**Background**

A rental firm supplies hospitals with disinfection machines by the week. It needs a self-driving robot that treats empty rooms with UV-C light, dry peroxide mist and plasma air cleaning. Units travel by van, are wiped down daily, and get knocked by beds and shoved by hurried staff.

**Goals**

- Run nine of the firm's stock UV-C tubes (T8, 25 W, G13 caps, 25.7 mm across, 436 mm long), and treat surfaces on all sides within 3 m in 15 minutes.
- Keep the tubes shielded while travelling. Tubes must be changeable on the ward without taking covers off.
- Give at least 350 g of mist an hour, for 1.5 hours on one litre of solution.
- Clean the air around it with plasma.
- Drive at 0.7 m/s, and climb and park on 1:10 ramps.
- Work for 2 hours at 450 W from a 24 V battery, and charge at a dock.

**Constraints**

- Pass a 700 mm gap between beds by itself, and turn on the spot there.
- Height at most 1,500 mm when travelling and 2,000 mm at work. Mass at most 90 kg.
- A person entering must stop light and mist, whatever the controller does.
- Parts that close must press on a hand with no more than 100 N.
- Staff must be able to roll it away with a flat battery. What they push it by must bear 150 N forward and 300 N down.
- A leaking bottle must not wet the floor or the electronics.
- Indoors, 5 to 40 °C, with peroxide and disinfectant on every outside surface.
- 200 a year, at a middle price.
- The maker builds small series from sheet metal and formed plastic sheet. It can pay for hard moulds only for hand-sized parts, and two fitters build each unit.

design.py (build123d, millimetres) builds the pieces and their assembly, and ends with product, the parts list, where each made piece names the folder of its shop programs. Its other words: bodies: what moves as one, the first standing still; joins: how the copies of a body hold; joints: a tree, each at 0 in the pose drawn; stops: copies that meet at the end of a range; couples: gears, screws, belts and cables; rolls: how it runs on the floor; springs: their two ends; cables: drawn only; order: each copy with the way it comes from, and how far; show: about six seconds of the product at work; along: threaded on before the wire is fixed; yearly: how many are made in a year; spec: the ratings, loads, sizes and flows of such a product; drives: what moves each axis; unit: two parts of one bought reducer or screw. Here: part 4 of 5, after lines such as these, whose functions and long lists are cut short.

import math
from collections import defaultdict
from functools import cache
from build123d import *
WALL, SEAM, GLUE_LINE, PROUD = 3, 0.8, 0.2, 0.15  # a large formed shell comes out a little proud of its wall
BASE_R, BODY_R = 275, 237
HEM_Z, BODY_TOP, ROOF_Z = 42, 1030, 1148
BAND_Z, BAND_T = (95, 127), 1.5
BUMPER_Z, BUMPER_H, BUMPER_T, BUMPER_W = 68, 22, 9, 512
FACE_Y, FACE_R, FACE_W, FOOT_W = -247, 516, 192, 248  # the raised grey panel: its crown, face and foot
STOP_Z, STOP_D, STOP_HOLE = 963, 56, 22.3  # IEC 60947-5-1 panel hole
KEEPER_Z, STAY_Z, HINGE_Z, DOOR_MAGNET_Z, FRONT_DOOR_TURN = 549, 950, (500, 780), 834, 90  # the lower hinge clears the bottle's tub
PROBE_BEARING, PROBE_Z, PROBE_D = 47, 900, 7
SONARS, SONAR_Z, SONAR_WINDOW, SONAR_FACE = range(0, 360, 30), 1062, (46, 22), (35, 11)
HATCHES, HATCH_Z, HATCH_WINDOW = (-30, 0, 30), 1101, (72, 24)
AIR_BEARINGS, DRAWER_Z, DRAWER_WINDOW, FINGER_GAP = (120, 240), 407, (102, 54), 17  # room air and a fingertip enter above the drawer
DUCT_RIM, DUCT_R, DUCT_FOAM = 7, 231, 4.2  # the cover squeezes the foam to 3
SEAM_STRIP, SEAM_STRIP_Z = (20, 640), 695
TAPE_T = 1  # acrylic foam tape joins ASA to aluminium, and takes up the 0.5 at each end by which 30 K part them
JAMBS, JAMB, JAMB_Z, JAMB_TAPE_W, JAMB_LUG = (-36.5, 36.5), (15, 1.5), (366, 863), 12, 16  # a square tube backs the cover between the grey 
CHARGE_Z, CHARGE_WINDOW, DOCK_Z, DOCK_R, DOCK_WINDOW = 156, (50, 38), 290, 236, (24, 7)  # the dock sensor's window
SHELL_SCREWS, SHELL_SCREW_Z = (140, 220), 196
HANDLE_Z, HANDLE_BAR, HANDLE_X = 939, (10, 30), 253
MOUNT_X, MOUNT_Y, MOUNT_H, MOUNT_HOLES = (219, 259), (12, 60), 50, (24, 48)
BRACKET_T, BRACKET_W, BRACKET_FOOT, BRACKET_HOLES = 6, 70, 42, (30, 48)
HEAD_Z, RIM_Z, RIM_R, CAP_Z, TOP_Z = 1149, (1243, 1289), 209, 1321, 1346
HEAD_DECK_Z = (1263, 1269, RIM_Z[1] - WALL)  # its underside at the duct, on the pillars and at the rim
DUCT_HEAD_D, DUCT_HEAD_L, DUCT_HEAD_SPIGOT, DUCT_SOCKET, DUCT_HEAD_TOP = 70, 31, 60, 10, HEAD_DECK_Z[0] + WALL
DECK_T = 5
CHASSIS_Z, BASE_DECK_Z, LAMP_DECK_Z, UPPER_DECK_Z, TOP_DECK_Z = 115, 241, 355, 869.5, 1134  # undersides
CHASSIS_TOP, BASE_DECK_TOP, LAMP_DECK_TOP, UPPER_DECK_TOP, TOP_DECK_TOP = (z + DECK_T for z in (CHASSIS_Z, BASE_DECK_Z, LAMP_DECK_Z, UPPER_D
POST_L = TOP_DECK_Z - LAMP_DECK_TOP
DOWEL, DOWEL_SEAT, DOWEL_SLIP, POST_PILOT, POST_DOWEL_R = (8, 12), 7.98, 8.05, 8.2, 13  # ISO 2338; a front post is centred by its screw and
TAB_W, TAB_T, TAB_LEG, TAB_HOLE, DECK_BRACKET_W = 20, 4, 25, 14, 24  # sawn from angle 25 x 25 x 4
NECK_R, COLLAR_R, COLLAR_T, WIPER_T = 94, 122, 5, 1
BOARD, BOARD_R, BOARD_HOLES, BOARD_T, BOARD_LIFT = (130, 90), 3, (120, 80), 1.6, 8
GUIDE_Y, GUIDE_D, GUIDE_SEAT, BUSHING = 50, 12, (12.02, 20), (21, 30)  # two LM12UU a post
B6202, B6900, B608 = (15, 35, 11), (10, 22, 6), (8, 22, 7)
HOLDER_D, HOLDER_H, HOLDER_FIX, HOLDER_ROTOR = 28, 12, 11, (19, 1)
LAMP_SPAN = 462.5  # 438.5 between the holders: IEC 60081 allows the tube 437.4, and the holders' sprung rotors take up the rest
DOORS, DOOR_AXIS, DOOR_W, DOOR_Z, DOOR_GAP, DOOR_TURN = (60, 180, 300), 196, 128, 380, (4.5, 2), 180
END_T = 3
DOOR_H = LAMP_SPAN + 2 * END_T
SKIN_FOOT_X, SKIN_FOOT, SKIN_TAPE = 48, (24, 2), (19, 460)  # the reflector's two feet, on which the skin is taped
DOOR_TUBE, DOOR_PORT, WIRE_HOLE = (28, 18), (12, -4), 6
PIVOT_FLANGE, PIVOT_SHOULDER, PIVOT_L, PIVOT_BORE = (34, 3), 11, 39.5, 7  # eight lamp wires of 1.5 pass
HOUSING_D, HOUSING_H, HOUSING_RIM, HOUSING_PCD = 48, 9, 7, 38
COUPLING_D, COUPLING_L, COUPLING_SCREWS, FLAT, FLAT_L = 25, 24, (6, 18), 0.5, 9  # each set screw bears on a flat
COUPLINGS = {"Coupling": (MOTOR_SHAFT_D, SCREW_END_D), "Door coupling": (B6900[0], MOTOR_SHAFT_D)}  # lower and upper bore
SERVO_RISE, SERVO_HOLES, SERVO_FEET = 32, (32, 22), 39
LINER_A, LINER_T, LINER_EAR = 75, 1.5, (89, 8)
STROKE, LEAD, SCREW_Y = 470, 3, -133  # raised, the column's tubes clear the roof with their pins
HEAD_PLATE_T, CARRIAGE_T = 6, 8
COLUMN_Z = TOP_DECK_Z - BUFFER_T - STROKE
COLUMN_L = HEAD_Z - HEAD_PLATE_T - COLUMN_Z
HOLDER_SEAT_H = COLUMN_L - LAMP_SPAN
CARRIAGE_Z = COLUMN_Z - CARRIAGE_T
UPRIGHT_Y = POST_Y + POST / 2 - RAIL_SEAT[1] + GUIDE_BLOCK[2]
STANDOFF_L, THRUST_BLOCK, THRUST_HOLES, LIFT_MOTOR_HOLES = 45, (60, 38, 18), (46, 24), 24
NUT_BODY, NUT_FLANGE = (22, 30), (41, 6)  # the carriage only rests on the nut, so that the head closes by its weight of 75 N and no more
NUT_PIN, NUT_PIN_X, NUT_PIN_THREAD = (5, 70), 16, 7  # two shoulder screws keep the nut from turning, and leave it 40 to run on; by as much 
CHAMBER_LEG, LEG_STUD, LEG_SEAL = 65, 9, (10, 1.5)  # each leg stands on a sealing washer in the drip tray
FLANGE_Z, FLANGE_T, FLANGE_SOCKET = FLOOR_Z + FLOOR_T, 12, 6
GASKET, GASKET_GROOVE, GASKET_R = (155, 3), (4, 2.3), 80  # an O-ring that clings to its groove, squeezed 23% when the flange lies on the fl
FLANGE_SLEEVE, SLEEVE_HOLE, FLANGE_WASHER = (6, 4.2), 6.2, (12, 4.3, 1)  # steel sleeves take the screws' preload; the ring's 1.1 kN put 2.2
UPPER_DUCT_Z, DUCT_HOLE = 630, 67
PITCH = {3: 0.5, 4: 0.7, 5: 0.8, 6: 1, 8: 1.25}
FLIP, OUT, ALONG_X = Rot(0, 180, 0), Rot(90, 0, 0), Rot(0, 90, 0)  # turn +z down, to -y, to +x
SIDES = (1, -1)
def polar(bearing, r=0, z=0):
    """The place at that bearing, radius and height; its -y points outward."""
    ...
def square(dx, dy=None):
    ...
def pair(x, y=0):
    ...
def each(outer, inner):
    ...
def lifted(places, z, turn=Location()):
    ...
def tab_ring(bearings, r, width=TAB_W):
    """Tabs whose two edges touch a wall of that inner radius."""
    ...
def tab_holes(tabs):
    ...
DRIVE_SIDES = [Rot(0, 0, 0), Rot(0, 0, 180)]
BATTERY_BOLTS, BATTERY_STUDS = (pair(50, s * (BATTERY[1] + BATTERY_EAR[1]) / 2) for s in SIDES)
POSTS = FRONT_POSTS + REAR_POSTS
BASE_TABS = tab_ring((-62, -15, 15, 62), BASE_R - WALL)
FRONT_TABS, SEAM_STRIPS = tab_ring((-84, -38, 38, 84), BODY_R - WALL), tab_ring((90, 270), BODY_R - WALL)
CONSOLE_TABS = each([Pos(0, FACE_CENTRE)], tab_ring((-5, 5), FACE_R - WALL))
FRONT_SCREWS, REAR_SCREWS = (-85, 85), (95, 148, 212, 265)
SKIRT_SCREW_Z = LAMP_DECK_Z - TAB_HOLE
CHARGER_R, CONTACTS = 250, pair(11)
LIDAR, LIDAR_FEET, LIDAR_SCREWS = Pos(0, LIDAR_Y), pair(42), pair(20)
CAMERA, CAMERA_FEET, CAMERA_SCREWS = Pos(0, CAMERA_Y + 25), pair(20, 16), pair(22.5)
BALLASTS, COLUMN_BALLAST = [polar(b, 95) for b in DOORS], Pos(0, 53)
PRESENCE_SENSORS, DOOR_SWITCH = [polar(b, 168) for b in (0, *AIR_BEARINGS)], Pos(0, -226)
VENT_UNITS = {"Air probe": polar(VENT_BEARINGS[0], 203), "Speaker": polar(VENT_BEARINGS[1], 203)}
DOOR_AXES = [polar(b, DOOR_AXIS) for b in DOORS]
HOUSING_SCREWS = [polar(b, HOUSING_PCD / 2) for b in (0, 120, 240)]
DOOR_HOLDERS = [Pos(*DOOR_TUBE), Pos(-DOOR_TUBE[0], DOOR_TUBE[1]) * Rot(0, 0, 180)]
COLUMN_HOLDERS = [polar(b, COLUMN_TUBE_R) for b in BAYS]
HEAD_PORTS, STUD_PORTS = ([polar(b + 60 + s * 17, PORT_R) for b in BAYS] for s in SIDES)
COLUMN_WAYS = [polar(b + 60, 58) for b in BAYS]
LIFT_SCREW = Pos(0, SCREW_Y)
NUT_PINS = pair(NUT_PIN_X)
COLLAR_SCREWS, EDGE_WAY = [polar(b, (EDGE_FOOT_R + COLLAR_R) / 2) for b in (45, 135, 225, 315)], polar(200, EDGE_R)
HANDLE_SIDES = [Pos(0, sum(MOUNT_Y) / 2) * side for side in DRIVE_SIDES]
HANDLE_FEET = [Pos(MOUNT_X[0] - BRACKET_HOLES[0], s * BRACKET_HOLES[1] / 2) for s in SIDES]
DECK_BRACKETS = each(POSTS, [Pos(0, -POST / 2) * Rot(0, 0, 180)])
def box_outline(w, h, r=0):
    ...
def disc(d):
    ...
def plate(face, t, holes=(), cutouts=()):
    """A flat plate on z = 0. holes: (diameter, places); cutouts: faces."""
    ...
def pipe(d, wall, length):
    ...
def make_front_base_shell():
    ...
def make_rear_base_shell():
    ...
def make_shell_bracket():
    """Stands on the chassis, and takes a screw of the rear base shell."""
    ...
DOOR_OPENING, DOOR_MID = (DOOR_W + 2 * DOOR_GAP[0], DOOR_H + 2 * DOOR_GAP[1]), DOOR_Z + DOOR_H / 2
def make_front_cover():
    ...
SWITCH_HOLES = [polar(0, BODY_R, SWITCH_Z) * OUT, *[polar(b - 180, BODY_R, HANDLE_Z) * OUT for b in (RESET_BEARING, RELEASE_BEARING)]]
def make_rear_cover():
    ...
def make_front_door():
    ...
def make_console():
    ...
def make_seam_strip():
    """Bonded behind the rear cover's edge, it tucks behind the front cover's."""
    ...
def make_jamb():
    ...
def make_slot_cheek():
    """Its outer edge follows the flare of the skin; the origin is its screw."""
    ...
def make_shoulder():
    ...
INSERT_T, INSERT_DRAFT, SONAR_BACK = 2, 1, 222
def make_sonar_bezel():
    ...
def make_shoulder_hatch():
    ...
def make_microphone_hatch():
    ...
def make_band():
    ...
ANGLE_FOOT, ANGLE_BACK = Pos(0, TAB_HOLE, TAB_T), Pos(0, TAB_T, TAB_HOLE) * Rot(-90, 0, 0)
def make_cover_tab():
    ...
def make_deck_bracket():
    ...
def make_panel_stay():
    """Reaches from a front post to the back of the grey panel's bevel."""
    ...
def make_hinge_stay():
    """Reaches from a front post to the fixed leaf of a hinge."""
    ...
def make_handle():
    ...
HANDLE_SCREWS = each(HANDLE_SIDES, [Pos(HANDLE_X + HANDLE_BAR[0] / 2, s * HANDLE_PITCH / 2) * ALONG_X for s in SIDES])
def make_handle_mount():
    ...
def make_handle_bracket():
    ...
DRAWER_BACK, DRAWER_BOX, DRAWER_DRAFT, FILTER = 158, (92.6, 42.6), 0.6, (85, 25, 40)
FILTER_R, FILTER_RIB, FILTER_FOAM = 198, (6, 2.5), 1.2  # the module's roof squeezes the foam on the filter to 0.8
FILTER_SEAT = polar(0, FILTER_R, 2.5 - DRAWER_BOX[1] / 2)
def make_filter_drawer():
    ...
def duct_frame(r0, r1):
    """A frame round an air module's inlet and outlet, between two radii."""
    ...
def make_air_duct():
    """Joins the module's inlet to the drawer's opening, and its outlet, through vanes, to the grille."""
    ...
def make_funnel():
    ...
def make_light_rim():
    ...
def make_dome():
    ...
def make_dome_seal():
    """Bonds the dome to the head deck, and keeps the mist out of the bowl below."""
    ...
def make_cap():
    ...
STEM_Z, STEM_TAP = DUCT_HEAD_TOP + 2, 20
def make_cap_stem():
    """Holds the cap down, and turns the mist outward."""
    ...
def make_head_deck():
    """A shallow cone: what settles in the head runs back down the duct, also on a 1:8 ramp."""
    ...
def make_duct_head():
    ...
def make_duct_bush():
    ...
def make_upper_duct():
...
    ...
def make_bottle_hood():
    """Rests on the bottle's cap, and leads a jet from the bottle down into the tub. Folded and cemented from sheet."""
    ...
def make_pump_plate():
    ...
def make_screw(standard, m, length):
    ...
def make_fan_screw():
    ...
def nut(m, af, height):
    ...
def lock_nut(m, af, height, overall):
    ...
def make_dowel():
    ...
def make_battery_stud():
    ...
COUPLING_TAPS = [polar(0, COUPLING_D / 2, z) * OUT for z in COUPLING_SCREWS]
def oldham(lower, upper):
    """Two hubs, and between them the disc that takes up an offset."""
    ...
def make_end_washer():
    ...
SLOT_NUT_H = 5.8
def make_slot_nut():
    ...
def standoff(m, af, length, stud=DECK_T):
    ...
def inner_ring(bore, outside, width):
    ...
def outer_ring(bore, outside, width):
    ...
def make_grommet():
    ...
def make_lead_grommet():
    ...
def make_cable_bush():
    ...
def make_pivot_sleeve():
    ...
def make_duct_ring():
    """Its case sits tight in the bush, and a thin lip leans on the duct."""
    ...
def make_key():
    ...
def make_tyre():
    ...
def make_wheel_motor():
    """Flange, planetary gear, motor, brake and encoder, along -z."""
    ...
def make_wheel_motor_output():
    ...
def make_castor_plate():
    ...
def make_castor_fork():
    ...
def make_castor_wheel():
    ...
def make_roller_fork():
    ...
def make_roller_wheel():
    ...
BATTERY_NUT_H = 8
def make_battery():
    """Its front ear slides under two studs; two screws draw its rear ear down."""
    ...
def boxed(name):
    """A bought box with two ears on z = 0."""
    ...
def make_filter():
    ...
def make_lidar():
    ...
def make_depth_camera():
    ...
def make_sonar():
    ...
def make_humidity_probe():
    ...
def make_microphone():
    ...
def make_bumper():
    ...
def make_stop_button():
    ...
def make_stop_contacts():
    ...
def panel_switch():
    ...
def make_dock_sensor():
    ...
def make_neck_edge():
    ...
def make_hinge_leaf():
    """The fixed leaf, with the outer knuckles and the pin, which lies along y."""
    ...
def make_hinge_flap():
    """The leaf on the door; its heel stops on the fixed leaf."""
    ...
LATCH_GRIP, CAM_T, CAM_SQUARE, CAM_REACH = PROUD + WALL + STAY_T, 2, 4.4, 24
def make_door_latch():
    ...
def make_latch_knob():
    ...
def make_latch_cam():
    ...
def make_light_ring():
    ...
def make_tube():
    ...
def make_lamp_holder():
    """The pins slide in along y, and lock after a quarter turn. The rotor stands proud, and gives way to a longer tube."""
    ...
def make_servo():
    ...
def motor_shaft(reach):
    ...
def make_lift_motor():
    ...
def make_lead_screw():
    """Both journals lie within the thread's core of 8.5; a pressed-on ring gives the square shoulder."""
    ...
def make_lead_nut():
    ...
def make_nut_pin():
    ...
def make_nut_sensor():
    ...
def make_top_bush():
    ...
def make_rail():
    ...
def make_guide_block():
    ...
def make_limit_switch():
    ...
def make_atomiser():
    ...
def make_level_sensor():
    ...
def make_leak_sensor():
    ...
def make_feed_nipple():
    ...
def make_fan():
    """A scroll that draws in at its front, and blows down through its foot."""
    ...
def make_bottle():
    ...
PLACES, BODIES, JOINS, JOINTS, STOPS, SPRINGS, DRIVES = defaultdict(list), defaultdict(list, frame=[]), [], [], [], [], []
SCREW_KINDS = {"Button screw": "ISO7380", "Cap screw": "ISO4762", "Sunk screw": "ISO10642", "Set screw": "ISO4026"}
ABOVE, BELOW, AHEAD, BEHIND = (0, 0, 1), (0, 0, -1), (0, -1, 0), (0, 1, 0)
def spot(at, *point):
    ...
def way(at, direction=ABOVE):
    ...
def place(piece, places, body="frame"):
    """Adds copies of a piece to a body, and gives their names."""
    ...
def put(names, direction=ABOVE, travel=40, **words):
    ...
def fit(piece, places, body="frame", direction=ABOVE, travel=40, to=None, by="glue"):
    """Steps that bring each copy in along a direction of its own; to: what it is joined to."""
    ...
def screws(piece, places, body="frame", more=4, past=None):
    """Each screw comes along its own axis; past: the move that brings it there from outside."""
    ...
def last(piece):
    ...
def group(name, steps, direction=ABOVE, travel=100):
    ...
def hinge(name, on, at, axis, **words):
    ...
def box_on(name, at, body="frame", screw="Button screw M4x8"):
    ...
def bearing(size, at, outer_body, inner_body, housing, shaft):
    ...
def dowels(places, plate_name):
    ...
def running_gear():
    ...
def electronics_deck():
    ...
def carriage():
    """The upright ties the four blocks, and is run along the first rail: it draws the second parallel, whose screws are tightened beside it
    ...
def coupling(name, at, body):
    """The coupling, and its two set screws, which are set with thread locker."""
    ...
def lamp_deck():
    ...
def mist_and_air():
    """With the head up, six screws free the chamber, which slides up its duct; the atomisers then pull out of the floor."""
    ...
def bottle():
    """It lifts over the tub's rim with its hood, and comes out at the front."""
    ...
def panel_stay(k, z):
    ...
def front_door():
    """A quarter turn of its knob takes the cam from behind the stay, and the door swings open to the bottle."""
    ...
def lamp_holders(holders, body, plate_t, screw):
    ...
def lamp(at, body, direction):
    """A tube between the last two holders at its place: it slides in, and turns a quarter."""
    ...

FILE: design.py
def lamp_door(axis, name):
    """The revolving carrier, lowered into its bearing, and the liner round it."""
    ends = [axis * Pos(0, 0, DOOR_Z), axis * Pos(0, 0, DOOR_Z + DOOR_H) * FLIP]
    steps, pivots = fit("Door reflector", axis * Pos(0, 0, DOOR_Z + END_T), name), []
    steps += fit("Lead grommet", lifted(each([axis * Pos(0, 0, DOOR_Z + END_T)], REFLECTOR_WAYS), -0.6), name, travel=10)
    for k, end in enumerate(ends):
        cheek = fit("Door end", end, name) + lamp_holders(lifted(each([end], DOOR_HOLDERS), END_T), name, END_T, "Sunk screw M3x10")
        cheek += fit("Door pivot", end * FLIP, name)
        pivots.append(last("Door pivot"))
        if not k:
            cheek += fit("Pivot sleeve", end * Pos(0, 0, END_T), name, travel=60, to=pivots[0], by="press")
        steps += group(f"{name} end {k}", cheek, way(end, BELOW)) + screws("Button screw M4x16", lifted(each([end * FLIP], PIVOT_HOLES), PIVOT_FLANGE[1]), name)
    for at in pair(*DOOR_TUBE):
        steps += lamp(axis * at * Pos(0, 0, DOOR_MID), name, BEHIND)
    hinge(name, "frame", spot(axis, 0, 0, LAMP_DECK_TOP + 5), ABOVE, range=[0, DOOR_TURN])
    liner = fit("Bay liner", axis * Pos(0, 0, LAMP_DECK_TOP), travel=POST_L + 20) + screws("Button screw M4x6", lifted(each([axis], pair(*LINER_EAR)), LAMP_DECK_TOP + LINER_T))
    return liner + door_bearing(axis * Pos(0, 0, LAMP_DECK_TOP), name, pivots[0]) + group(f"{name} carrier", steps, travel=50), pivots[1]


def door_bearing(at, door, pivot):
    steps = fit("Bearing flange", at) + screws("Button screw M4x12", lifted(each([at], HOUSING_SCREWS), HOUSING_RIM))
    return steps + put(bearing(6900, at * Pos(0, 0, HOUSING_H - B6900[2]), "frame", door, last("Bearing flange"), pivot), way(at))


DOOR_NAMES = ("left door", "rear door", "right door")


def doors_and_upper_deck():
    steps, deck, ears_up, drives = [], fit("Upper deck", Pos(0, 0, UPPER_DECK_Z)) + fit("Grommet", lifted(UPPER_WAYS, UPPER_DECK_Z)), [], []
    deck += box_on("Door switch", DOOR_SWITCH * Pos(0, 0, UPPER_DECK_Z) * FLIP)
    for axis, name in zip(DOOR_AXES, DOOR_NAMES):
        door, pivot = lamp_door(axis, name)
        steps += door
        deck += door_bearing(axis * Pos(0, 0, UPPER_DECK_Z) * FLIP, name, pivot)
        ears_up += screws("Button screw M4x6", lifted(each([axis], pair(*LINER_EAR)), UPPER_DECK_Z - LINER_T, FLIP), past=way(axis, (0, -120, 0)))
        sleeve, tighten = coupling("Door coupling", axis * Pos(0, 0, UPPER_DECK_TOP + 3), name)
        seat = axis * Pos(0, 0, UPPER_DECK_TOP + SERVO_RISE)
        servo = place("Servo", seat) + place("Servo shaft", seat, name)
        actuator = fit("Servo bracket", axis * Pos(0, 0, UPPER_DECK_TOP)) + put(servo) + screws("Button screw M3x6", lifted(each([seat], square(*SERVO_HOLES)), -2, FLIP))
        drives += sleeve + group(f"{name} actuator", actuator) + screws("Button screw M4x6", lifted(each([axis], pair(SERVO_FEET)), UPPER_DECK_TOP + 2)) + tighten
        DRIVES.append({"joint": name, "by": servo, "rated": 2, "peak": 3, "speed": 60, "brake": False})
    steps += group("upper deck", deck, travel=320) + ears_up + drives
    for name, at in VENT_UNITS.items():
        steps += box_on(name, at * Pos(0, 0, UPPER_DECK_TOP))
    steps += fit("Handle bracket", lifted(HANDLE_SIDES, UPPER_DECK_TOP)) + screws("Button screw M5x12", lifted(each(HANDLE_SIDES, HANDLE_FEET), UPPER_DECK_TOP + BRACKET_T))
    brackets = lifted(DECK_BRACKETS, UPPER_DECK_TOP)
    steps += fit("Deck bracket", brackets) + screws("Button screw M5x10", each(brackets, [ANGLE_FOOT, ANGLE_BACK]))
    return steps + panel_stay(0, STAY_Z) + panel_stay(1, STAY_Z)


def column():
    body, top = "lift", COLUMN_Z + COLUMN_L
    foot = fit("Carriage plate", Pos(0, 0, CARRIAGE_Z), body) + fit("Holder seat", lifted(COLUMN_HOLDERS, COLUMN_Z), body)
    foot += lamp_holders(lifted(COLUMN_HOLDERS, COLUMN_Z + HOLDER_SEAT_H), body, CARRIAGE_T + HOLDER_SEAT_H, "Sunk screw M3x35")
    crown = fit("Head plate", Pos(0, 0, top), body) + lamp_holders(lifted(COLUMN_HOLDERS, top, FLIP), body, HEAD_PLATE_T, "Sunk screw M3x12")
    foot += fit("Cable bush", lifted(COLUMN_WAYS[::2], COLUMN_Z), body, to="Carriage plate-1", by="press")
    crown += fit("Cable bush", lifted(COLUMN_WAYS[2:], HEAD_Z), body, to="Head plate-1", by="press")
    lined = fit("Lamp column", Pos(0, 0, COLUMN_Z), body) + fit("Lead grommet", lifted(each([Pos(0, 0, COLUMN_Z)], COLUMN_WIRE_HOLES), -0.9), body, travel=10)
    steps = foot + group("lined column", lined) + screws("Sunk screw M5x20", lifted(HEAD_PORTS + STUD_PORTS, CARRIAGE_Z, FLIP), body)
    steps += group("crown", crown) + screws("Sunk screw M5x20", lifted(HEAD_PORTS, HEAD_Z), body) + box_on("Ballast", COLUMN_BALLAST * Pos(0, 0, CARRIAGE_Z) * FLIP, body, "Button screw M4x10")
    for at in COLUMN_HOLDERS:
        steps += lamp(at * Pos(0, 0, top - LAMP_SPAN / 2), body, AHEAD)
    steps = group("column", steps, travel=540) + screws("Sunk screw M5x20", lifted(UPRIGHT_SCREWS, COLUMN_Z), body)
    steps += [{"put": place("Nut pin", lifted(each([LIFT_SCREW], NUT_PINS), CARRIAGE_Z, FLIP), body), "path": [[0, 0, -NUT_BODY[1] - 20], [0, -150, 0]]}]
    roof = fit("Top deck", Pos(0, 0, TOP_DECK_Z)) + fit("Buffer", lifted(pair(30, UPRIGHT_Y + 2), TOP_DECK_Z, FLIP), to="Top deck-1")
    roof += fit("Cable bush", EDGE_WAY * Pos(0, 0, TOP_DECK_Z) * FLIP, to="Top deck-1", by="press")
    roof += fit("Top bush", LIFT_SCREW * Pos(0, 0, TOP_DECK_TOP), to="Top deck-1", by="press") + dowels(lifted(TOP_DOWELS, TOP_DECK_TOP, FLIP), "Top deck-1")
    for at in PRESENCE_SENSORS:
        roof += box_on("Presence sensor", at * Pos(0, 0, TOP_DECK_Z) * FLIP)
    STOPS.append({"joint": "lift", "at": STROKE, "between": ["Carriage plate-1", last("Buffer")]})
    return steps + group("roof", roof) + screws("Button screw M8x20", lifted(POSTS, TOP_DECK_TOP))


def base_shell(side, shell):
    steps = fit(shell, side) + fit("Cover tab", lifted(each([side], BASE_TABS), CHASSIS_Z, FLIP), direction=BEHIND, to=shell + "-1")
    return steps + fit("Band", [side * polar(b, 0, BAND_Z[0]) for b in (45, -45)], direction=AHEAD, to=shell + "-1") + fit("Bumper", side * Pos(0, 0, BUMPER_Z), direction=AHEAD, to=shell + "-1")


def base_shells_and_battery():
    """Two screws free the rear base shell, whose tabs only reach under the chassis; two more, and the battery slides out."""
    steps = group("front base shell", base_shell(DRIVE_SIDES[0], "Front base shell"), AHEAD, 300)
    steps += screws("Button screw M4x8", lifted(tab_holes(BASE_TABS), CHASSIS_Z - TAB_T, FLIP), more=80)
    steps += fit("Battery", Pos(0, 0, CHASSIS_TOP), direction=BEHIND, travel=420) + screws("Button screw M5x12", lifted(BATTERY_BOLTS, CHASSIS_Z, FLIP))
    charger = polar(180, CHARGER_R, CHARGE_Z)
    contacts = [charger * p * Pos(0, CHARGER_NOSE + 2) * OUT for p in CONTACTS]
    block = fit("Charge block", charger, to="Rear base shell-1") + fit("Nut M3", lifted(contacts, -CONTACT_NUT_H), travel=20)
    block += fit("Charge contact", contacts) + screws("Sunk screw M3x25", lifted(contacts, CONTACT[2])) + fit("Nut M3", lifted(contacts, -CONTACT_GRIP, FLIP), travel=20)
    block += fit("Nylon nut M3", lifted(contacts, -CONTACT_GRIP - CONTACT_NUT_H, FLIP), travel=20)  # the ring lug under it is not drawn
    steps += group("rear base shell", base_shell(DRIVE_SIDES[1], "Rear base shell") + group("charger", block, AHEAD, 40), BEHIND, 300)
    return steps + screws("Button screw M4x8", [polar(b, BASE_R + PROUD, SHELL_SCREW_Z) * OUT for b in SHELL_SCREWS])


def covers():
    """The rear cover comes off from outside; the handle's mounts pass through it and hold its top."""
    steps = base_shells_and_battery()
    stop = Pos(0, FACE_Y, STOP_Z) * OUT
    console = fit("Console", Pos()) + fit("Cover tab", lifted(CONSOLE_TABS, UPPER_DECK_TOP), direction=BEHIND, to="Console-1")
    console += fit("Stop button", stop) + fit("Stop contacts", stop * Pos(0, 0, -WALL - 0.22), direction=BELOW)
    front = fit("Front cover", Pos()) + fit("Cover tab", lifted(FRONT_TABS, UPPER_DECK_TOP), direction=BEHIND, to="Front cover-1")
    front += fit("Humidity probe", polar(PROBE_BEARING, BODY_R - WALL - 0.06, PROBE_Z) * OUT, direction=BELOW, to="Front cover-1")
    for b in JAMBS:
        at = tab_ring([b], BODY_R - WALL, JAMB_TAPE_W)[0] * Pos(0, 0, JAMB_Z[0])
        front += fit("Jamb tape", at * Pos(0, TAPE_T / 2), direction=BEHIND, to="Front cover-1")
        front += fit("Jamb", at * Pos(0, TAPE_T + JAMB[0] / 2), direction=BEHIND, to=last("Jamb tape"))
    rear = fit("Rear cover", Rot(0, 0, 180)) + fit("Seam strip", lifted(SEAM_STRIPS, SEAM_STRIP_Z, Rot(-90, 0, 0)), to="Rear cover-1")
    for name, at in zip(("Main switch", "Reset button", "Brake release"), lifted(each([Rot(0, 0, 180)], SWITCH_HOLES), 0.03)):
        rear += fit(name, at) + fit("Switch nut", at * Pos(0, 0, -WALL - 0.35) * FLIP)
    rear += fit("Dock sensor", polar(180, DOCK_R, DOCK_Z) * OUT, direction=BELOW, to="Rear cover-1")
    steps += group("front cover", front, AHEAD, 300) + bottle() + front_door() + group("console", console, AHEAD)
    steps += screws("Button screw M4x8", lifted(tab_holes(FRONT_TABS), UPPER_DECK_TOP + TAB_T), more=280)
    steps += screws("Button screw M4x8", lifted(tab_holes(CONSOLE_TABS), UPPER_DECK_TOP + TAB_T), past=(0, 40, 280))
    steps += group("rear cover", rear, BEHIND, 300)
    steps += screws("Button screw M4x8", [polar(b, BODY_R + PROUD, SKIRT_SCREW_Z) * OUT for b in FRONT_SCREWS + REAR_SCREWS])
    for k, (b, name) in enumerate(zip(DOORS, DOOR_NAMES), 1):
        steps += fit("Skin tape", [polar(b + s * SKIN_TAPE_BEARING, 0, DOOR_MID - SKIN_TAPE[1] / 2) for s in SIDES], name, AHEAD, to=f"Door reflector-{k}")
        steps += fit("Door skin", polar(b, 0, DOOR_Z), name, AHEAD)
        JOINS.extend([f"Door skin-{k}", f"Skin tape-{n}", "glue"] for n in (2 * k - 1, 2 * k))
    for k, b in enumerate(AIR_BEARINGS, 1):
        drawer = fit("Filter drawer", polar(b, 0, DRAWER_Z)) + fit("Drawer magnet", polar(b, DRAWER_BACK, DRAWER_Z) * OUT, direction=BELOW, to=f"Filter drawer-{k}")
        drawer += put(place("Filter", polar(b, 0, DRAWER_Z) * FILTER_SEAT) + place("Filter seal", polar(b, 0, DRAWER_Z + FILTER[2]) * FILTER_SEAT), travel=50)
        JOINS.append([last("Drawer magnet"), f"Air module-{k}", "magnet"])
        steps += group(f"filter {k}", drawer, way(polar(b), AHEAD))
    steps += fit("Handle mount", [side * Plane((MOUNT_X[0], 0, HANDLE_Z), (0, 1, 0), (1, 0, 0)).location for side in HANDLE_SIDES])
    steps += fit("Handle", Pos(0, 0, HANDLE_Z), direction=BEHIND, travel=260) + screws("Sunk screw M6x45", each([Pos(0, 0, HANDLE_Z)], HANDLE_SCREWS))
    hood = fit("Shoulder", Pos()) + fit("Sonar bezel", [polar(b) for b in SONARS], direction=BEHIND, to="Shoulder-1")
    for k, b in enumerate(SONARS, 1):
        hood += fit("Sonar", polar(b, SONAR_BACK, SONAR_Z) * OUT, direction=BELOW, to=f"Sonar bezel-{k}")
    for b in HATCHES:
        hood += fit("Microphone hatch" if b else "Shoulder hatch", polar(b), direction=BEHIND, to="Shoulder-1")
        if b:
            hood += fit("Microphone", polar(b, 217.5, HATCH_Z) * OUT, direction=BELOW, to=last("Microphone hatch"))
    steps += fit("Neck wiper", Pos(0, 0, TOP_DECK_TOP)) + fit("Neck collar", Pos(0, 0, TOP_DECK_TOP + WIPER_T)) + fit("Neck edge", Pos(0, 0, TOP_DECK_TOP + WIPER_T))
    return steps + group("hood", hood, travel=140) + screws("Button screw M4x14", lifted(COLLAR_SCREWS, ROOF_Z))


def head():
    """With the cap unscrewed, three screws free dome, deck and duct as one; the three pillars then free the bowl."""
    body = "lift"
    bowl = fit("Funnel", Pos(), body) + fit("Light rim", Pos(), body, to="Funnel-1") + fit("Light ring", Pos(0, 0, RIM_Z[0] + WALL), body, travel=60, to="Light rim-1")
    steps = screws("Set screw M5x35", lifted(STUD_PORTS, HEAD_Z + WALL + 12), body) + group("bowl", bowl) + fit("Head pillar", lifted(STUD_PORTS, HEAD_Z + WALL), body)
    duct = fit("Duct head", Pos(0, 0, DUCT_HEAD_TOP - DUCT_HEAD_L), body) + fit("Head deck", Pos(), body, to="Duct head-1")  # solvent cement
    duct += fit("Upper duct", Pos(0, 0, UPPER_DUCT_Z), body, BELOW, to="Duct head-1") + fit("Dome seal", Pos(), body, to="Head deck-1") + fit("Dome", Pos(), body, to="Dome seal-1")
    steps += group("mist duct", duct, travel=680) + fit("Sealing screw", lifted(STUD_PORTS, HEAD_DECK_Z[1] + WALL), body, travel=80)
    cap = fit("Cap", Pos(), body) + fit("Cap stem", Pos(0, 0, STEM_Z), body, BELOW, to="Cap-1") + screws("Set screw M8x35", [Pos(0, 0, STEM_Z - 18) * FLIP], body)
    return steps + group("cap", cap, travel=80)


ORDER = running_gear() + electronics_deck() + lamp_deck() + mist_and_air() + carriage() + doors_and_upper_deck() + column() + covers() + head()


def copies(piece, shape=None):
    """The placed copies of a piece; a screw's shape follows from its name."""
    if shape is None:
        kind, _, size = piece.rpartition(" M")
        shape = make_screw(SCREW_KINDS[kind], *map(int, size.split("x")))
    return [at * shape for at in PLACES[piece]]


if __name__ == "__main__":
    assembly = Compound(children=[
        *copies("Chassis plate", make_chassis_plate()),  # Chassis plate
        *copies("Grommet", make_grommet()),  # Grommet
        *copies("Low pillar", make_low_pillar()),  # Low pillar
        *copies("Button screw M6x16"),  # Button screw M6x16
        *copies("Castor plate", make_castor_plate()),  # Castor plate
        *copies("Castor fork", make_castor_fork()),  # Castor fork
        *copies("Castor wheel", make_castor_wheel()),  # Castor wheel
        *copies("Sunk screw M6x55"),  # Sunk screw M6x55
        *copies("Castor riser", make_castor_riser()),  # Castor riser
        *copies("Base weight", make_base_weight()),  # Base weight
        *copies("Nylon nut M6", lock_nut(6, 10, 5.2, 7)),  # Nylon nut M6
        *copies("Roller fork", make_roller_fork()),  # Roller fork
        *copies("Roller wheel", make_roller_wheel()),  # Roller wheel
        *copies("Drive block", make_drive_block()),  # Drive block
        *copies("Axle", make_axle()),  # Axle
        *copies("Wheel hub", make_wheel_hub()),  # Wheel hub
        *copies("Ball bushing", pipe(BUSHING[0], (BUSHING[0] - GUIDE_D) / 2 - 0.015, BUSHING[1])),  # Ball bushing
        *copies("Buffer", make_buffer()),  # Buffer
        *copies("Bump pad", make_bump_pad()),  # Bump pad
        *copies("Bearing 6202 inner", inner_ring(*B6202)),  # Bearing 6202 inner
        *copies("Bearing 6202 outer", outer_ring(*B6202)),  # Bearing 6202 outer
        *copies("Key", make_key()),  # Key
        *copies("Wheel retainer", make_wheel_retainer()),  # Wheel retainer
        *copies("Button screw M4x10"),  # Button screw M4x10
        *copies("Wheel motor", make_wheel_motor()),  # Wheel motor
        *copies("Wheel motor output", make_wheel_motor_output()),  # Wheel motor output
        *copies("Cap screw M5x16"),  # Cap screw M5x16
        *copies("Tyre", make_tyre()),  # Tyre
        *copies("End washer", make_end_washer()),  # End washer
        *copies("Cap screw M5x12"),  # Cap screw M5x12
        *copies("Guide post", make_guide_post()),  # Guide post
        *copies("Suspension spring", make_suspension_spring()),  # Suspension spring
        *copies("Guide housing", make_guide_housing()),  # Guide housing
        *copies("Bushing spacer", make_bushing_spacer()),  # Bushing spacer
        *copies("Dowel", make_dowel()),  # Dowel
        *copies("Cap screw M6x80"),  # Cap screw M6x80
        *copies("Rebound ring", make_rebound_ring()),  # Rebound ring
        *copies("Button screw M6x12"),  # Button screw M6x12
        *copies("Battery stud", make_battery_stud()),  # Battery stud
        *copies("Shell bracket", make_shell_bracket()),  # Shell bracket
        *copies("Battery", make_battery()),  # Battery
        *copies("Charge block", make_charge_block()),  # Charge block
        *copies("Charge contact", make_charge_contact()),  # Charge contact
        *copies("Sunk screw M3x25"),  # Sunk screw M3x25
        *copies("Nut M3", nut(3, 5.5, CONTACT_NUT_H)),  # Nut M3
        *copies("Nylon nut M3", lock_nut(3, 5.5, 2.4, 4)),  # Nylon nut M3
        *copies("Base deck", make_base_deck()),  # Base deck
        *copies("High pillar", make_high_pillar()),  # High pillar
        *copies("Lidar cradle", make_lidar_cradle()),  # Lidar cradle
        *copies("Lidar", make_lidar()),  # Lidar
        *copies("Button screw M3x6"),  # Button screw M3x6
        *copies("Button screw M4x6"),  # Button screw M4x6
        *copies("Lidar screen", make_lidar_screen()),  # Lidar screen
        *copies("Slot wing", make_slot_wing()),  # Slot wing
        *copies("Slot cheek", make_slot_cheek()),  # Slot cheek
        *copies("Board standoff", standoff(3, 5.5, BOARD_LIFT)),  # Board standoff
        *copies("Power board", make_power_board()),  # Power board
        *copies("Control board", make_control_board()),  # Control board
        *copies("Computer", boxed("Computer")),  # Computer
        *copies("Button screw M4x8"),  # Button screw M4x8
        *copies("Wheel driver", boxed("Wheel driver")),  # Wheel driver
        *copies("Safety relay", boxed("Safety relay")),  # Safety relay
        *copies("Contactor", boxed("Contactor")),  # Contactor
        *copies("Lamp deck", make_lamp_deck()),  # Lamp deck
        *copies("Lift motor", make_lift_motor()),  # Lift motor
        *copies("Lift motor shaft", motor_shaft(21)),  # Lift motor shaft
        *copies("Button screw M3x10"),  # Button screw M3x10
        *copies("Coupling", oldham(*COUPLINGS["Coupling"])),  # Coupling
        *copies("Set screw M4x6"),  # Set screw M4x6
        *copies("Standoff", standoff(4, 7, STANDOFF_L)),  # Standoff
        *copies("Thrust block", make_thrust_block()),  # Thrust block
        *copies("Lead screw", make_lead_screw()),  # Lead screw
        *copies("Lead nut", make_lead_nut()),  # Lead nut
        *copies("Nut pin", make_nut_pin()),  # Nut pin
        *copies("Nut sensor", make_nut_sensor()),  # Nut sensor
        *copies("Thrust cover", make_thrust_cover()),  # Thrust cover
        *copies("Lock nut", nut(8, 13, 5)),  # Lock nut
        *copies("Cap screw M4x30"),  # Cap screw M4x30
        *copies("Post", make_post()),  # Post
        *copies("Rail post", make_rail_post()),  # Rail post
        *copies("Slot nut", make_slot_nut()),  # Slot nut
        *copies("Nut strip", make_nut_strip()),  # Nut strip
        *copies("Guide block", make_guide_block()),  # Guide block
        *copies("Rail", make_rail()),  # Rail
        *copies("Cap screw M3x12"),  # Cap screw M3x12
        *copies("Stop block", make_stop_block()),  # Stop block
        *copies("Button screw M5x20"),  # Button screw M5x20
        *copies("Limit switch", make_limit_switch()),  # Limit switch
        *copies("Button screw M8x20"),  # Button screw M8x20
        *copies("Ballast", boxed("Ballast")),  # Ballast
        *copies("Camera bracket", make_camera_bracket()),  # Camera bracket
        *copies("Depth camera", make_depth_camera()),  # Depth camera
        *copies("Cover tab", make_cover_tab()),  # Cover tab
        *copies("Atomiser driver", boxed("Atomiser driver")),  # Atomiser driver
        *copies("Lamp relay", boxed("Lamp relay")),  # Lamp relay
        *copies("Release battery", boxed("Release battery")),  # Release battery
        *copies("Chamber standoff", standoff(4, 7, CHAMBER_LEG, LEG_STUD)),  # Chamber standoff
        *copies("Drip tray", make_drip_tray()),  # Drip tray
        *copies("Leg seal", plate(disc(LEG_SEAL[0]), LEG_SEAL[1], [(4, [Pos()])])),  # Leg seal
        *copies("Leak sensor", make_leak_sensor()),  # Leak sensor
        *copies("Atomiser floor", make_atomiser_floor()),  # Atomiser floor
        *copies("Atomiser", make_atomiser()),  # Atomiser
        *copies("Level sensor", make_level_sensor()),  # Level sensor
        *copies("Feed nipple", make_feed_nipple()),  # Feed nipple
        *copies("Nut M8", nut(8, 13, 6.8)),  # Nut M8
        *copies("Chamber gasket", Solid.make_torus(sum(GASKET) / 2, GASKET[1] / 2)),  # Chamber gasket
        *copies("Chamber lid", make_chamber_lid()),  # Chamber lid
        *copies("Air chute", make_air_chute()),  # Air chute
        *copies("Lower duct", make_lower_duct()),  # Lower duct
        *copies("Chamber wall", make_chamber_wall()),  # Chamber wall
        *copies("Bath insert", make_bath_insert()),  # Bath insert
        *copies("Chamber flange", make_chamber_flange()),  # Chamber flange
        *copies("Flange sleeve", plate(disc(FLANGE_SLEEVE[0]), FLANGE_T, [(FLANGE_SLEEVE[1], [Pos()])])),  # Flange sleeve
        *copies("Flange washer", plate(disc(FLANGE_WASHER[0]), FLANGE_WASHER[2], [(FLANGE_WASHER[1], [Pos()])])),  # Flange washer
        *copies("Fan", make_fan()),  # Fan
        *copies("Fan screw", make_fan_screw()),  # Fan screw
        *copies("Duct bush", make_duct_bush()),  # Duct bush
        *copies("Duct ring", make_duct_ring()),  # Duct ring
        *copies("Cap screw M4x25"),  # Cap screw M4x25
        *copies("Air module", boxed("Air module")),  # Air module
        *copies("Air duct", make_air_duct()),  # Air duct
        *copies("Duct seal", duct_frame(DUCT_R, DUCT_R + DUCT_FOAM)),  # Duct seal
        *copies("Bottle tray", make_bottle_tray()),  # Bottle tray
        *copies("Bottle", make_bottle()),  # Bottle
        *copies("Bottle hood", make_bottle_hood()),  # Bottle hood
        *copies("Pump plate", make_pump_plate()),  # Pump plate
        *copies("Button screw M5x12"),  # Button screw M5x12
        *copies("Pump", boxed("Pump")),  # Pump
        *copies("Valve", boxed("Valve")),  # Valve
        *copies("Carriage upright", make_carriage_upright()),  # Carriage upright
        *copies("Cap screw M3x16"),  # Cap screw M3x16
        *copies("Panel stay", make_panel_stay()),  # Panel stay
        *copies("Button screw M5x10"),  # Button screw M5x10
        *copies("Hinge stay", make_hinge_stay()),  # Hinge stay
        *copies("Hinge leaf", make_hinge_leaf()),  # Hinge leaf
        *copies("Hinge flap", make_hinge_flap()),  # Hinge flap
        *copies("Upper deck", make_upper_deck()),  # Upper deck
        *copies("Door switch", boxed("Door switch")),  # Door switch
        *copies("Door reflector", make_door_reflector()),  # Door reflector
        *copies("Lead grommet", make_lead_grommet()),  # Lead grommet
        *copies("Door end", make_door_end()),  # Door end
        *copies("Lamp holder", make_lamp_holder()),  # Lamp holder
        *copies("Sunk screw M3x10"),  # Sunk screw M3x10
        *copies("Door pivot", make_door_pivot()),  # Door pivot
        *copies("Button screw M4x16"),  # Button screw M4x16
        *copies("Pivot sleeve", make_pivot_sleeve()),  # Pivot sleeve
        *copies("Tube", make_tube()),  # Tube
        *copies("Bay liner", make_bay_liner()),  # Bay liner
        *copies("Bearing flange", make_bearing_flange()),  # Bearing flange
        *copies("Button screw M4x12"),  # Button screw M4x12
        *copies("Bearing 608 inner", inner_ring(*B608)),  # Bearing 608 inner
        *copies("Bearing 608 outer", outer_ring(*B608)),  # Bearing 608 outer
        *copies("Bearing 6900 inner", inner_ring(*B6900)),  # Bearing 6900 inner
        *copies("Bearing 6900 outer", outer_ring(*B6900)),  # Bearing 6900 outer
        *copies("Door coupling", oldham(*COUPLINGS["Door coupling"])),  # Door coupling
        *copies("Servo", make_servo()),  # Servo
        *copies("Servo shaft", motor_shaft(16.5)),  # Servo shaft
        *copies("Servo bracket", make_servo_bracket()),  # Servo bracket
        *copies("Air probe", boxed("Air probe")),  # Air probe
        *copies("Speaker", boxed("Speaker")),  # Speaker
        *copies("Handle bracket", make_handle_bracket()),  # Handle bracket
        *copies("Deck bracket", make_deck_bracket()),  # Deck bracket
        *copies("Carriage plate", make_carriage_plate()),  # Carriage plate
        *copies("Holder seat", make_holder_seat()),  # Holder seat
        *copies("Sunk screw M3x35"),  # Sunk screw M3x35
        *copies("Head plate", make_head_plate()),  # Head plate
        *copies("Sunk screw M3x12"),  # Sunk screw M3x12
        *copies("Cable bush", make_cable_bush()),  # Cable bush
        *copies("Lamp column", make_lamp_column()),  # Lamp column
        *copies("Sunk screw M5x20"),  # Sunk screw M5x20
        *copies("Top deck", make_top_deck()),  # Top deck
        *copies("Top bush", make_top_bush()),  # Top bush
        *copies("Presence sensor", boxed("Presence sensor")),  # Presence sensor
        *copies("Front base shell", make_front_base_shell()),  # Front base shell
        *copies("Band", make_band()),  # Band
        *copies("Bumper", make_bumper()),  # Bumper
        *copies("Rear base shell", make_rear_base_shell()),  # Rear base shell
        *copies("Console", make_console()),  # Console
        *copies("Stop button", make_stop_button()),  # Stop button
        *copies("Stop contacts", make_stop_contacts()),  # Stop contacts
        *copies("Front cover", make_front_cover()),  # Front cover
        *copies("Jamb", make_jamb()),  # Jamb

        *copies("Jamb tape", plate(box_outline(JAMB_TAPE_W, TAPE_T), JAMB_Z[1] - JAMB_Z[0])),  # Jamb tape
        *copies("Humidity probe", make_humidity_probe()),  # Humidity probe
        *copies("Rear cover", make_rear_cover()),  # Rear cover
        *copies("Seam strip", make_seam_strip()),  # Seam strip
        *copies("Main switch", panel_switch()),  # Main switch
        *copies("Switch nut", nut(19, 22, 3)),  # Switch nut
        *copies("Reset button", panel_switch()),  # Reset button
        *copies("Brake release", panel_switch()),  # Brake release
        *copies("Dock sensor", make_dock_sensor()),  # Dock sensor
        *copies("Front door", make_front_door()),  # Front door
        *copies("Door latch", make_door_latch()),  # Door latch
        *copies("Latch knob", make_latch_knob()),  # Latch knob
        *copies("Latch nut", nut(10, 13, 3)),  # Latch nut
        *copies("Latch cam", make_latch_cam()),  # Latch cam
        *copies("Door magnet", plate(disc(10), 3)),  # Door magnet
        *copies("Door skin", make_door_skin()),  # Door skin
        *copies("Skin tape", make_skin_tape()),  # Skin tape
        *copies("Filter drawer", make_filter_drawer()),  # Filter drawer
        *copies("Drawer magnet", plate(disc(10), 3)),  # Drawer magnet
        *copies("Filter", make_filter()),  # Filter
        *copies("Filter seal", plate(box_outline(*FILTER[:2]), FILTER_FOAM)),  # Filter seal
        *copies("Handle mount", make_handle_mount()),  # Handle mount
        *copies("Handle", make_handle()),  # Handle
        *copies("Sunk screw M6x45"),  # Sunk screw M6x45
        *copies("Shoulder", make_shoulder()),  # Shoulder
        *copies("Sonar bezel", make_sonar_bezel()),  # Sonar bezel
        *copies("Sonar", make_sonar()),  # Sonar
        *copies("Microphone hatch", make_microphone_hatch()),  # Microphone hatch
        *copies("Microphone", make_microphone()),  # Microphone
        *copies("Shoulder hatch", make_shoulder_hatch()),  # Shoulder hatch
        *copies("Neck wiper", make_neck_wiper()),  # Neck wiper
        *copies("Neck collar", make_neck_collar()),  # Neck collar
        *copies("Neck edge", make_neck_edge()),  # Neck edge
        *copies("Button screw M4x14"),  # Button screw M4x14
        *copies("Funnel", make_funnel()),  # Funnel
        *copies("Light rim", make_light_rim()),  # Light rim
        *copies("Light ring", make_light_ring()),  # Light ring
        *copies("Set screw M5x35"),  # Set screw M5x35
        *copies("Head pillar", make_head_pillar()),  # Head pillar
        *copies("Duct head", make_duct_head()),  # Duct head
        *copies("Head deck", make_head_deck()),  # Head deck
        *copies("Upper duct", make_upper_duct()),  # Upper duct
        *copies("Dome seal", make_dome_seal()),  # Dome seal
        *copies("Dome", make_dome()),  # Dome
        *copies("Sealing screw", make_screw("ISO7380", 5, 12)),  # Sealing screw
        *copies("Cap", make_cap()),  # Cap
        *copies("Cap stem", make_cap_stem()),  # Cap stem
        *copies("Set screw M8x35"),  # Set screw M8x35
    ])

# ---------------------------------------------------------------- the product
WHITE, GREY, BLACK = "#efefeb plastic", "#b6b6b2 plastic", "black plastic"
ALU, SHEET_ALU, PROFILE, STEEL, STAINLESS = "aluminium 6061-T6", "aluminium 5052-H32", "aluminium 6063-T6", "mild steel S235", "stainless steel 304"
MADE = {
    ("ASA", WHITE): "Front base shell, Rear base shell, Front cover, Rear cover, Door skin, Seam strip, Slot cheek, Funnel, Head deck, Dome, Cap, Cap stem, Filter drawer",
    ("ASA", GREY): "Front door, Console, Shoulder, Shoulder hatch, Microphone hatch",
    ("ASA", BLACK): "Sonar bezel",
    ("acrylic", "#a4dca6 plastic"): "Light rim",
    ("acrylic", "#17110f plastic"): "Band",
    ("PA12", BLACK): "Charge block, Air duct",
    ("PP", "#e8e6da plastic"): "Duct bush, Lower duct, Air chute, Chamber lid, Chamber wall, Chamber flange, Bath insert",
    ("PVC", "#6f7478 plastic"): "Duct head, Upper duct, Drip tray, Bottle tray, Bottle hood",
    ("acetal (POM)", BLACK): "Neck collar, Stop block",
    ("silicone", "grey rubber"): "Neck wiper",
    ("rubber NR", "black rubber"): "Buffer, Bump pad, Rebound ring",
    (ALU, "aluminium"): "Lamp deck, Upper deck, Top deck, Low pillar, High pillar, Head pillar, Drive block, Wheel hub, Bearing flange, Carriage plate, Carriage upright, Head plate, Thrust block, Door end, Pump plate, Handle, Handle mount, Castor riser, Guide housing, Bushing spacer, Holder seat",
    (ALU, "#c9c9c5 paint"): "Base deck",
    (PROFILE, "aluminium"): "Post, Rail post, Jamb, Door reflector, Lamp column, Cover tab, Deck bracket",
    (SHEET_ALU, "aluminium"): "Bay liner, Servo bracket, Lidar cradle, Camera bracket, Lidar screen, Panel stay, Hinge stay",
    (SHEET_ALU, "black paint"): "Slot wing",
    (STEEL, "black paint"): "Chassis plate, Base weight",
    (STEEL, "zinc steel"): "Handle bracket, Nut strip, Shell bracket",
    (STAINLESS, "stainless steel"): "Wheel retainer, Thrust cover",
    ("stainless steel 303", "stainless steel"): "Door pivot",
    ("stainless steel 316", "stainless steel"): "Atomiser floor",
    ("steel C45", "blackened steel"): "Axle",
    ("hardened shaft steel", "steel"): "Guide post",
    ("spring steel", "zinc steel"): "Suspension spring",
    ("copper", "nickel"): "Charge contact",
    ("FR4", "green plastic"): "Power board, Control board",
}


def threads(m, places, depth, male=False, pitch=None):
    return [{"male": male, "d": m, "pitch": pitch or PITCH[m], "from": spot(at, 0, 0, 0), "to": spot(at, 0, 0, -depth)} for at in places]


def bought(name, finish, grams, material, tapped=None):
    return {"bought": name, "finish": finish, "grams": grams, "material": material, **({"threads": tapped} if tapped else {})}


WHEEL_MOTOR = "brushless gear motor 24 V 100 W, planetary 25:1, hollow shaft 15, power-off brake 0.3 N m, encoder"
LIFT_MOTOR = "gear motor 24 V 35 W, planetary 10:1, 600 rpm, 0.35 A idle at most, Hall encoder"
SERVO = "geared servo 24 V 6 W, 200:1, 2 Nm, position feedback, RS-485"
CASTOR = "twin-wheel swivel castor, wheels 60, height 80, plate 50 x 50, 40 kg"
ROLLER = "fixed castor, wheel 50 x 18, height 77, plate 50 x 50, 80 kg"
HINGE = "concealed stainless hinge 40 long with a 90 degree stop and one bond-on leaf"
CASSETTE = "pleated fine-dust filter cassette 85 x 25 x 40 with a foam gasket along its top"
LATCH_UNIT = "miniature quarter-turn latch M10 with wing knob and detents"
RAIL = "miniature linear guide size 15, 570 long, two blocks with threads 5.5 deep"
LEAD_SCREW = "lead screw Tr12x3, stainless, ends machined to 8, shoulder ring pressed on, with flange nut"
WETTED = {"Fan screw": "TAPPING 2.9x9.5", "Cap screw M4x25": "ISO4762 M4x25", "Set screw M8x35": "ISO4026 M8x35", "Nut M8": "ISO4032 M8"}  # in or beside the peroxide
LIVE = {"Sunk screw M3x25": "ISO10642 M3x25", "Nut M3": "ISO4032 M3"}  # they carry the charging current
BOUGHT = {
    **{name: {"bought": f"{SCREW_KINDS[name.rpartition(' M')[0]]} M{name.rpartition(' M')[2]}"} for name in PLACES if name.rpartition(" M")[0] in SCREW_KINDS},
    **{f"Bearing {size} {ring}": {"bought": f"BEARING {size}"} for size in (608, 6900, 6202) for ring in ("inner", "outer")},
    **{name: {"bought": size, "finish": "stainless steel", "material": "stainless steel 316"} for name, size in WETTED.items()},
    **{name: {"bought": size, "finish": "nickel", "material": "brass"} for name, size in LIVE.items()},
    **{f"Nylon nut M{m}": {"bought": f"ISO10511 M{m}"} for m in (3, 6)},
    "Lock nut": bought("self-locking spindle nut M8 x 1", "blackened steel", 4, "steel", threads(8, [Pos(0, 0, 5)], 5, pitch=1)),
    **{name: bought(f"Oldham coupling 25 x 24, bores {bores[0]} and {bores[1]}, 3 N m", "aluminium", 26, "aluminium",
                    [thread for at, bore in zip(COUPLING_TAPS, bores) for thread in threads(4, [at], (COUPLING_D - bore) / 2)]) for name, bores in COUPLINGS.items()},
    "Dowel": {"bought": f"ISO2338 {DOWEL[0]}x{DOWEL[1]}"},
    "Battery stud": bought("shoulder screw M5 x 5, shoulder 7 x 3.3, head 12", "stainless steel", 4, STAINLESS, threads(5, [Pos()], DECK_T, True)),
    "Sealing screw": bought("A4 button-head sealing screw M5 x 12, FKM ring under the head", "stainless steel", 3, "stainless steel 316", threads(5, [Pos()], 12, True)),
    "Duct ring": {**bought("PTFE lip ring 50 x 58 x 4 in a thin A4 case, without a spring, for dry running, 0.2 N a mm of lip", "white plastic", 6, "PTFE"), "flexible": True},
    "Chamber gasket": {"bought": f"ORING {GASKET[0]}x{GASKET[1]}", "material": "rubber FKM"},
    "Flange sleeve": bought("A4 spacer sleeve 6 x 4.2 x 12", "stainless steel", 1.4, "stainless steel 316"),
    "Flange washer": bought("A4 large washer 4.3 x 12 x 1", "stainless steel", 0.8, "stainless steel 316"),
    "Leg seal": bought("A4 sealing washer 4 x 10 x 1.5 with a vulcanised FKM ring", "stainless steel", 0.6, "stainless steel 316"),
    "Nut pin": bought("shoulder screw M4 x 7, shoulder 5 x 70, head 9", "stainless steel", 13, STAINLESS, threads(4, [Pos()], NUT_PIN_THREAD, True)),
    "Nut sensor": bought("flat inductive proximity sensor 24 V, NPN, 2 mm on all metals", "orange plastic", 8, "PBT-GF30"),
    "Skin tape": bought("double-sided acrylic foam tape 19 x 1, 460 long", "grey rubber", 6, "foam"),
    "Jamb tape": bought("double-sided acrylic foam tape 12 x 1, 497 long", "grey rubber", 4, "foam"),
    "Filter seal": bought(CASSETTE, "black rubber", 0.3, "foam"),
    "Release battery": bought("nickel metal hydride reserve battery 24 V 0.6 Ah with trickle charger, thermistor and 1 A fuse", "dark grey plastic", 280, "ABS"),
    "Dome seal": bought("EPDM wedge profile 8 x 3, adhesive on both faces, 1250 long", "black rubber", 35, "rubber EPDM"),
    "Lead grommet": bought("silicone grommet for a 6 hole in 1.8 to 2.5 wall", "white rubber", 0.1, "silicone"),
    "Cable bush": bought("push-in cable bush for a 10 hole", "white rubber", 0.4, "silicone"),
    "Pivot sleeve": bought("PTFE sleeving 7 x 6.5 with a flared end", "white plastic", 0.5, "PTFE"),
    **{name: {"bought": "MAGNET 10x3"} for name in ("Drawer magnet", "Door magnet")},
    "Duct seal": bought("self-adhesive EPDM foam tape 6 x 4, 800 long", "black rubber", 4, "foam"),
    "Hinge leaf": bought(HINGE, "stainless steel", 22, STAINLESS),
    "Hinge flap": bought(HINGE, "stainless steel", 20, STAINLESS),
    "Door latch": bought(LATCH_UNIT, "chrome", 5, "zinc", threads(10, [Pos(0, 0, -0.5)], LATCH_GRIP - 0.6, True, 0.75)),
    "Latch knob": bought(LATCH_UNIT, "chrome", 5, "zinc", threads(3, [Pos(0, 0, -LATCH_GRIP - CAM_T) * FLIP], 8)),
    "Latch nut": bought("panel nut M10 x 0.75", "stainless steel", 2, STAINLESS, threads(10, [Pos(0, 0, 3)], 3, pitch=0.75)),
    "Latch cam": bought("flat latch cam, reach 24", "stainless steel", 4, STAINLESS),
    "End washer": bought("mudguard washer 6.4 x 24 x 2", "zinc steel", 7, "steel"),
    "Grommet": bought("rubber grommet for a 26 hole in 5 plate", "black rubber", 3, "rubber EPDM"),
    "Key": bought("parallel key DIN 6885 A 5 x 5 x 18", "steel", 3, "steel"),
    "Slot nut": bought("T-slot nut M5, slot 8", "zinc steel", 7, "steel", threads(5, [Pos(0, 0, SLOT_NUT_H)], SLOT_NUT_H)),
    "Standoff": bought("hexagon standoff M4 x 45, male and female", "stainless steel", 14, STAINLESS, threads(4, [Pos()], DECK_T, True) + threads(4, [Pos(0, 0, STANDOFF_L)], 12)),
    "Chamber standoff": bought("hexagon standoff M4 x 65, male 9 and female", "stainless steel", 21, "stainless steel 316", threads(4, [Pos()], LEG_STUD, True) + threads(4, [Pos(0, 0, CHAMBER_LEG)], 12)),
    "Board standoff": bought("hexagon standoff M3 x 8, male and female", "nickel", 2, "brass", threads(3, [Pos()], DECK_T, True) + threads(3, [Pos(0, 0, BOARD_LIFT)], 6.5)),
    "Ball bushing": bought("linear ball bushing LM12UU", "steel", 42, "bearing steel 100Cr6"),
    "Top bush": bought("flanged polymer bush 8 x 10 x 6", BLACK, 1, "acetal (POM)"),
    "Tyre": bought("polyurethane bond-on tyre 150 x 34, bore 120", "black rubber", 260, "TPU"),
    "Wheel motor": bought(WHEEL_MOTOR, "black paint", 1800, "steel"),
    "Wheel motor output": bought(WHEEL_MOTOR, "steel", 60, "steel"),
    "Castor plate": bought(CASTOR, "zinc steel", 90, "steel"),
    "Castor fork": bought(CASTOR, BLACK, 45, "PA6-GF30"),
    "Castor wheel": bought(CASTOR, "black rubber", 100, "TPU"),
    "Roller fork": bought(ROLLER, "zinc steel", 110, "steel"),
    "Roller wheel": bought(ROLLER, "black rubber", 45, "TPU"),
    "Battery": bought("lithium iron phosphate battery 24 V 45 Ah in a steel case, with protection circuit, thermistor, 50 A fuse, keyed 120 A plug for 10 mm2 and CAN charge gauge", "#2b4a78 paint", 11000, "steel",
                      threads(5, lifted(BATTERY_BOLTS, BATTERY_NUT_H), BATTERY_NUT_H)),
    "Computer": bought("fanless industrial computer 12 V 25 W with wireless module and inertial unit", "dark grey paint", 950, "aluminium"),
    "Wheel driver": bought("dual brushless motor driver 24 V 2 x 10 A with separate logic and brake supplies, a brake release input, and safety-edge inputs that inhibit forward and reverse", "black paint", 300, "aluminium"),
    "Safety relay": bought("two-channel safety relay 24 V 2 W, three contacts, monitored manual reset", "yellow plastic", 180, "PA6"),
    "Contactor": bought("DC contactor 24 V 50 A, coil 3 W", "dark grey plastic", 260, "PA6"),
    "Lamp relay": bought("relay 24 V with force-guided contacts, two making 16 A and one breaking, coil 1 W", "dark grey plastic", 70, "PA6"),
    "Presence sensor": bought("24 GHz radar presence sensor 24 V 0.5 W, 140 degrees, 6 m, relay output", BLACK, 20, "ABS"),
    "Door switch": bought("magnetic safety switch 24 V, 12 mm, two channels", "red plastic", 25, "PBT-GF30"),
    "Dock sensor": bought("infrared docking sensor with two receivers, USB 5 V", "#17110f plastic", 6, "PC"),
    "Leak sensor": bought("leak sensor with two 316 pins, 5 V", "white plastic", 5, "PVC"),
    "Neck edge": bought("switching safety edge 12 x 8, joined to a ring of 188 bore, trips at 10 N", "grey rubber", 80, "silicone"),
    "Ballast": bought("electronic ballast 24 V for up to three 25 W UV-C tubes", "aluminium", 170, "aluminium"),
    "Atomiser driver": bought("nine-channel atomiser driver 24 V 1.7 MHz", "aluminium", 190, "aluminium"),
    "Air module": bought("plasma air cleaner module 24 V 15 W with fan and carbon stage, steel case, inlet and outlet in one face", "light grey paint", 950, "steel"),
    "Filter": bought(CASSETTE, "white plastic", 12, "PP"),
    "Speaker": bought("boxed speaker 8 ohm 5 W", BLACK, 90, "ABS"),
    "Air probe": bought("peroxide and PM2.5 sensor module 5 V", BLACK, 70, "ABS"),
    "Humidity probe": bought("temperature and humidity sensor 5 V", "dark grey plastic", 3, "ABS"),
    "Microphone": bought("electret microphone 6 mm", BLACK, 1, "aluminium"),
    "Pump": bought("peristaltic pump 24 V 5 W, reversible, tube 6 x 4", "#3a66a8 plastic", 190, "PP"),
    "Valve": bought("solenoid pinch valve 24 V 3 W, normally shut", BLACK, 90, "PP"),
    "Fan": bought("sealed radial fan 75 x 30, 24 V 8 W, 34 m3/h, 300 Pa, outlet flange with gasket", BLACK, 110, "PBT-GF30"),
    "Atomiser": bought("ultrasonic atomiser 20 mm 1.7 MHz 8 W in a push-in silicone boot", "grey rubber", 12, "silicone"),
    "Level sensor": bought("float level switch M8 with FKM washer", "white plastic", 10, "PVC", threads(8, [Pos()], 10, True)),
    "Feed nipple": bought("barbed bulkhead nipple M8 for 4 mm bore, with FKM washer", "stainless steel", 4, "stainless steel 316", threads(8, [Pos()], 10, True)),
    "Bottle": bought("rectangular HDPE bottle 1 l, brimful 1.17 l, with vented cap and dip tube", "#f2f0e6 plastic", 95, "HDPE"),
    "Lidar": bought("2D lidar sensor 270 deg 10 m, 24 V 4 W", BLACK, 130, "PC", threads(3, lifted(LIDAR_SCREWS, 0, FLIP), 6)),
    "Depth camera": bought("depth camera 90 x 25 x 25, USB 5 V", BLACK, 72, "aluminium", threads(3, lifted(CAMERA_SCREWS, 0, Rot(-90, 0, 0)), 6)),
    "Sonar": bought("ultrasonic range sensor 5 V, RS-485", "#9b9b9b plastic", 9, "ABS"),
    "Limit switch": bought("inductive proximity sensor 24 V, NPN, 8 mm on all metals", "orange plastic", 15, "PBT-GF30"),
    "Bumper": bought("switching safety edge 22 x 9, self-adhesive, 620 long", "black rubber", 130, "rubber EPDM"),
    "Stop button": bought("emergency stop mushroom head, 22 mm", "#a8203a plastic", 35, "PA6", threads(22, [Pos(0, 0, -1)], 15, True, 1)),
    "Stop contacts": bought("emergency stop contact block, two breaking contacts, with ring nut", BLACK, 40, "PA6", threads(22, [Pos()], 14, pitch=1)),
    "Main switch": bought("latching push switch 19 mm, 24 V 10 A", "stainless steel", 20, STAINLESS, threads(19, [Pos(0, 0, -1)], 14, True, 1)),
    "Reset button": bought("momentary push switch 19 mm, 24 V", "stainless steel", 20, STAINLESS, threads(19, [Pos(0, 0, -1)], 14, True, 1)),
    "Brake release": bought("latching push switch 19 mm, 24 V 3 A, one making and one breaking contact", "stainless steel", 20, STAINLESS, threads(19, [Pos(0, 0, -1)], 14, True, 1)),
    "Switch nut": bought("panel nut M19 x 1", "stainless steel", 3, STAINLESS, threads(19, [Pos(0, 0, 3)], 3, pitch=1)),
    "Light ring": bought("LED ring 372 mm, 24 V 8 W", "#60e070 plastic", 110, "PC"),
    "Tube": bought("UV-C tube T8 25 W G13, 253.7 nm, low ozone", "#9fdcf5 plastic", 95, "glass"),
    "Lamp holder": bought("G13 twist-lock lamp holder with a sprung rotor, 1 of length compensation", "white plastic", 8, "PBT-GF30 V0", threads(3, [Pos(HOLDER_FIX, 0) * FLIP], 10)),
    "Servo": bought(SERVO, BLACK, 150, "aluminium", threads(3, lifted(square(*SERVO_HOLES), 0, FLIP), 6)),
    "Servo shaft": bought(SERVO, "steel", 10, "steel"),
    "Lift motor": bought(LIFT_MOTOR, "steel", 520, "steel", threads(3, lifted(square(LIFT_MOTOR_HOLES), 0, FLIP), 7)),
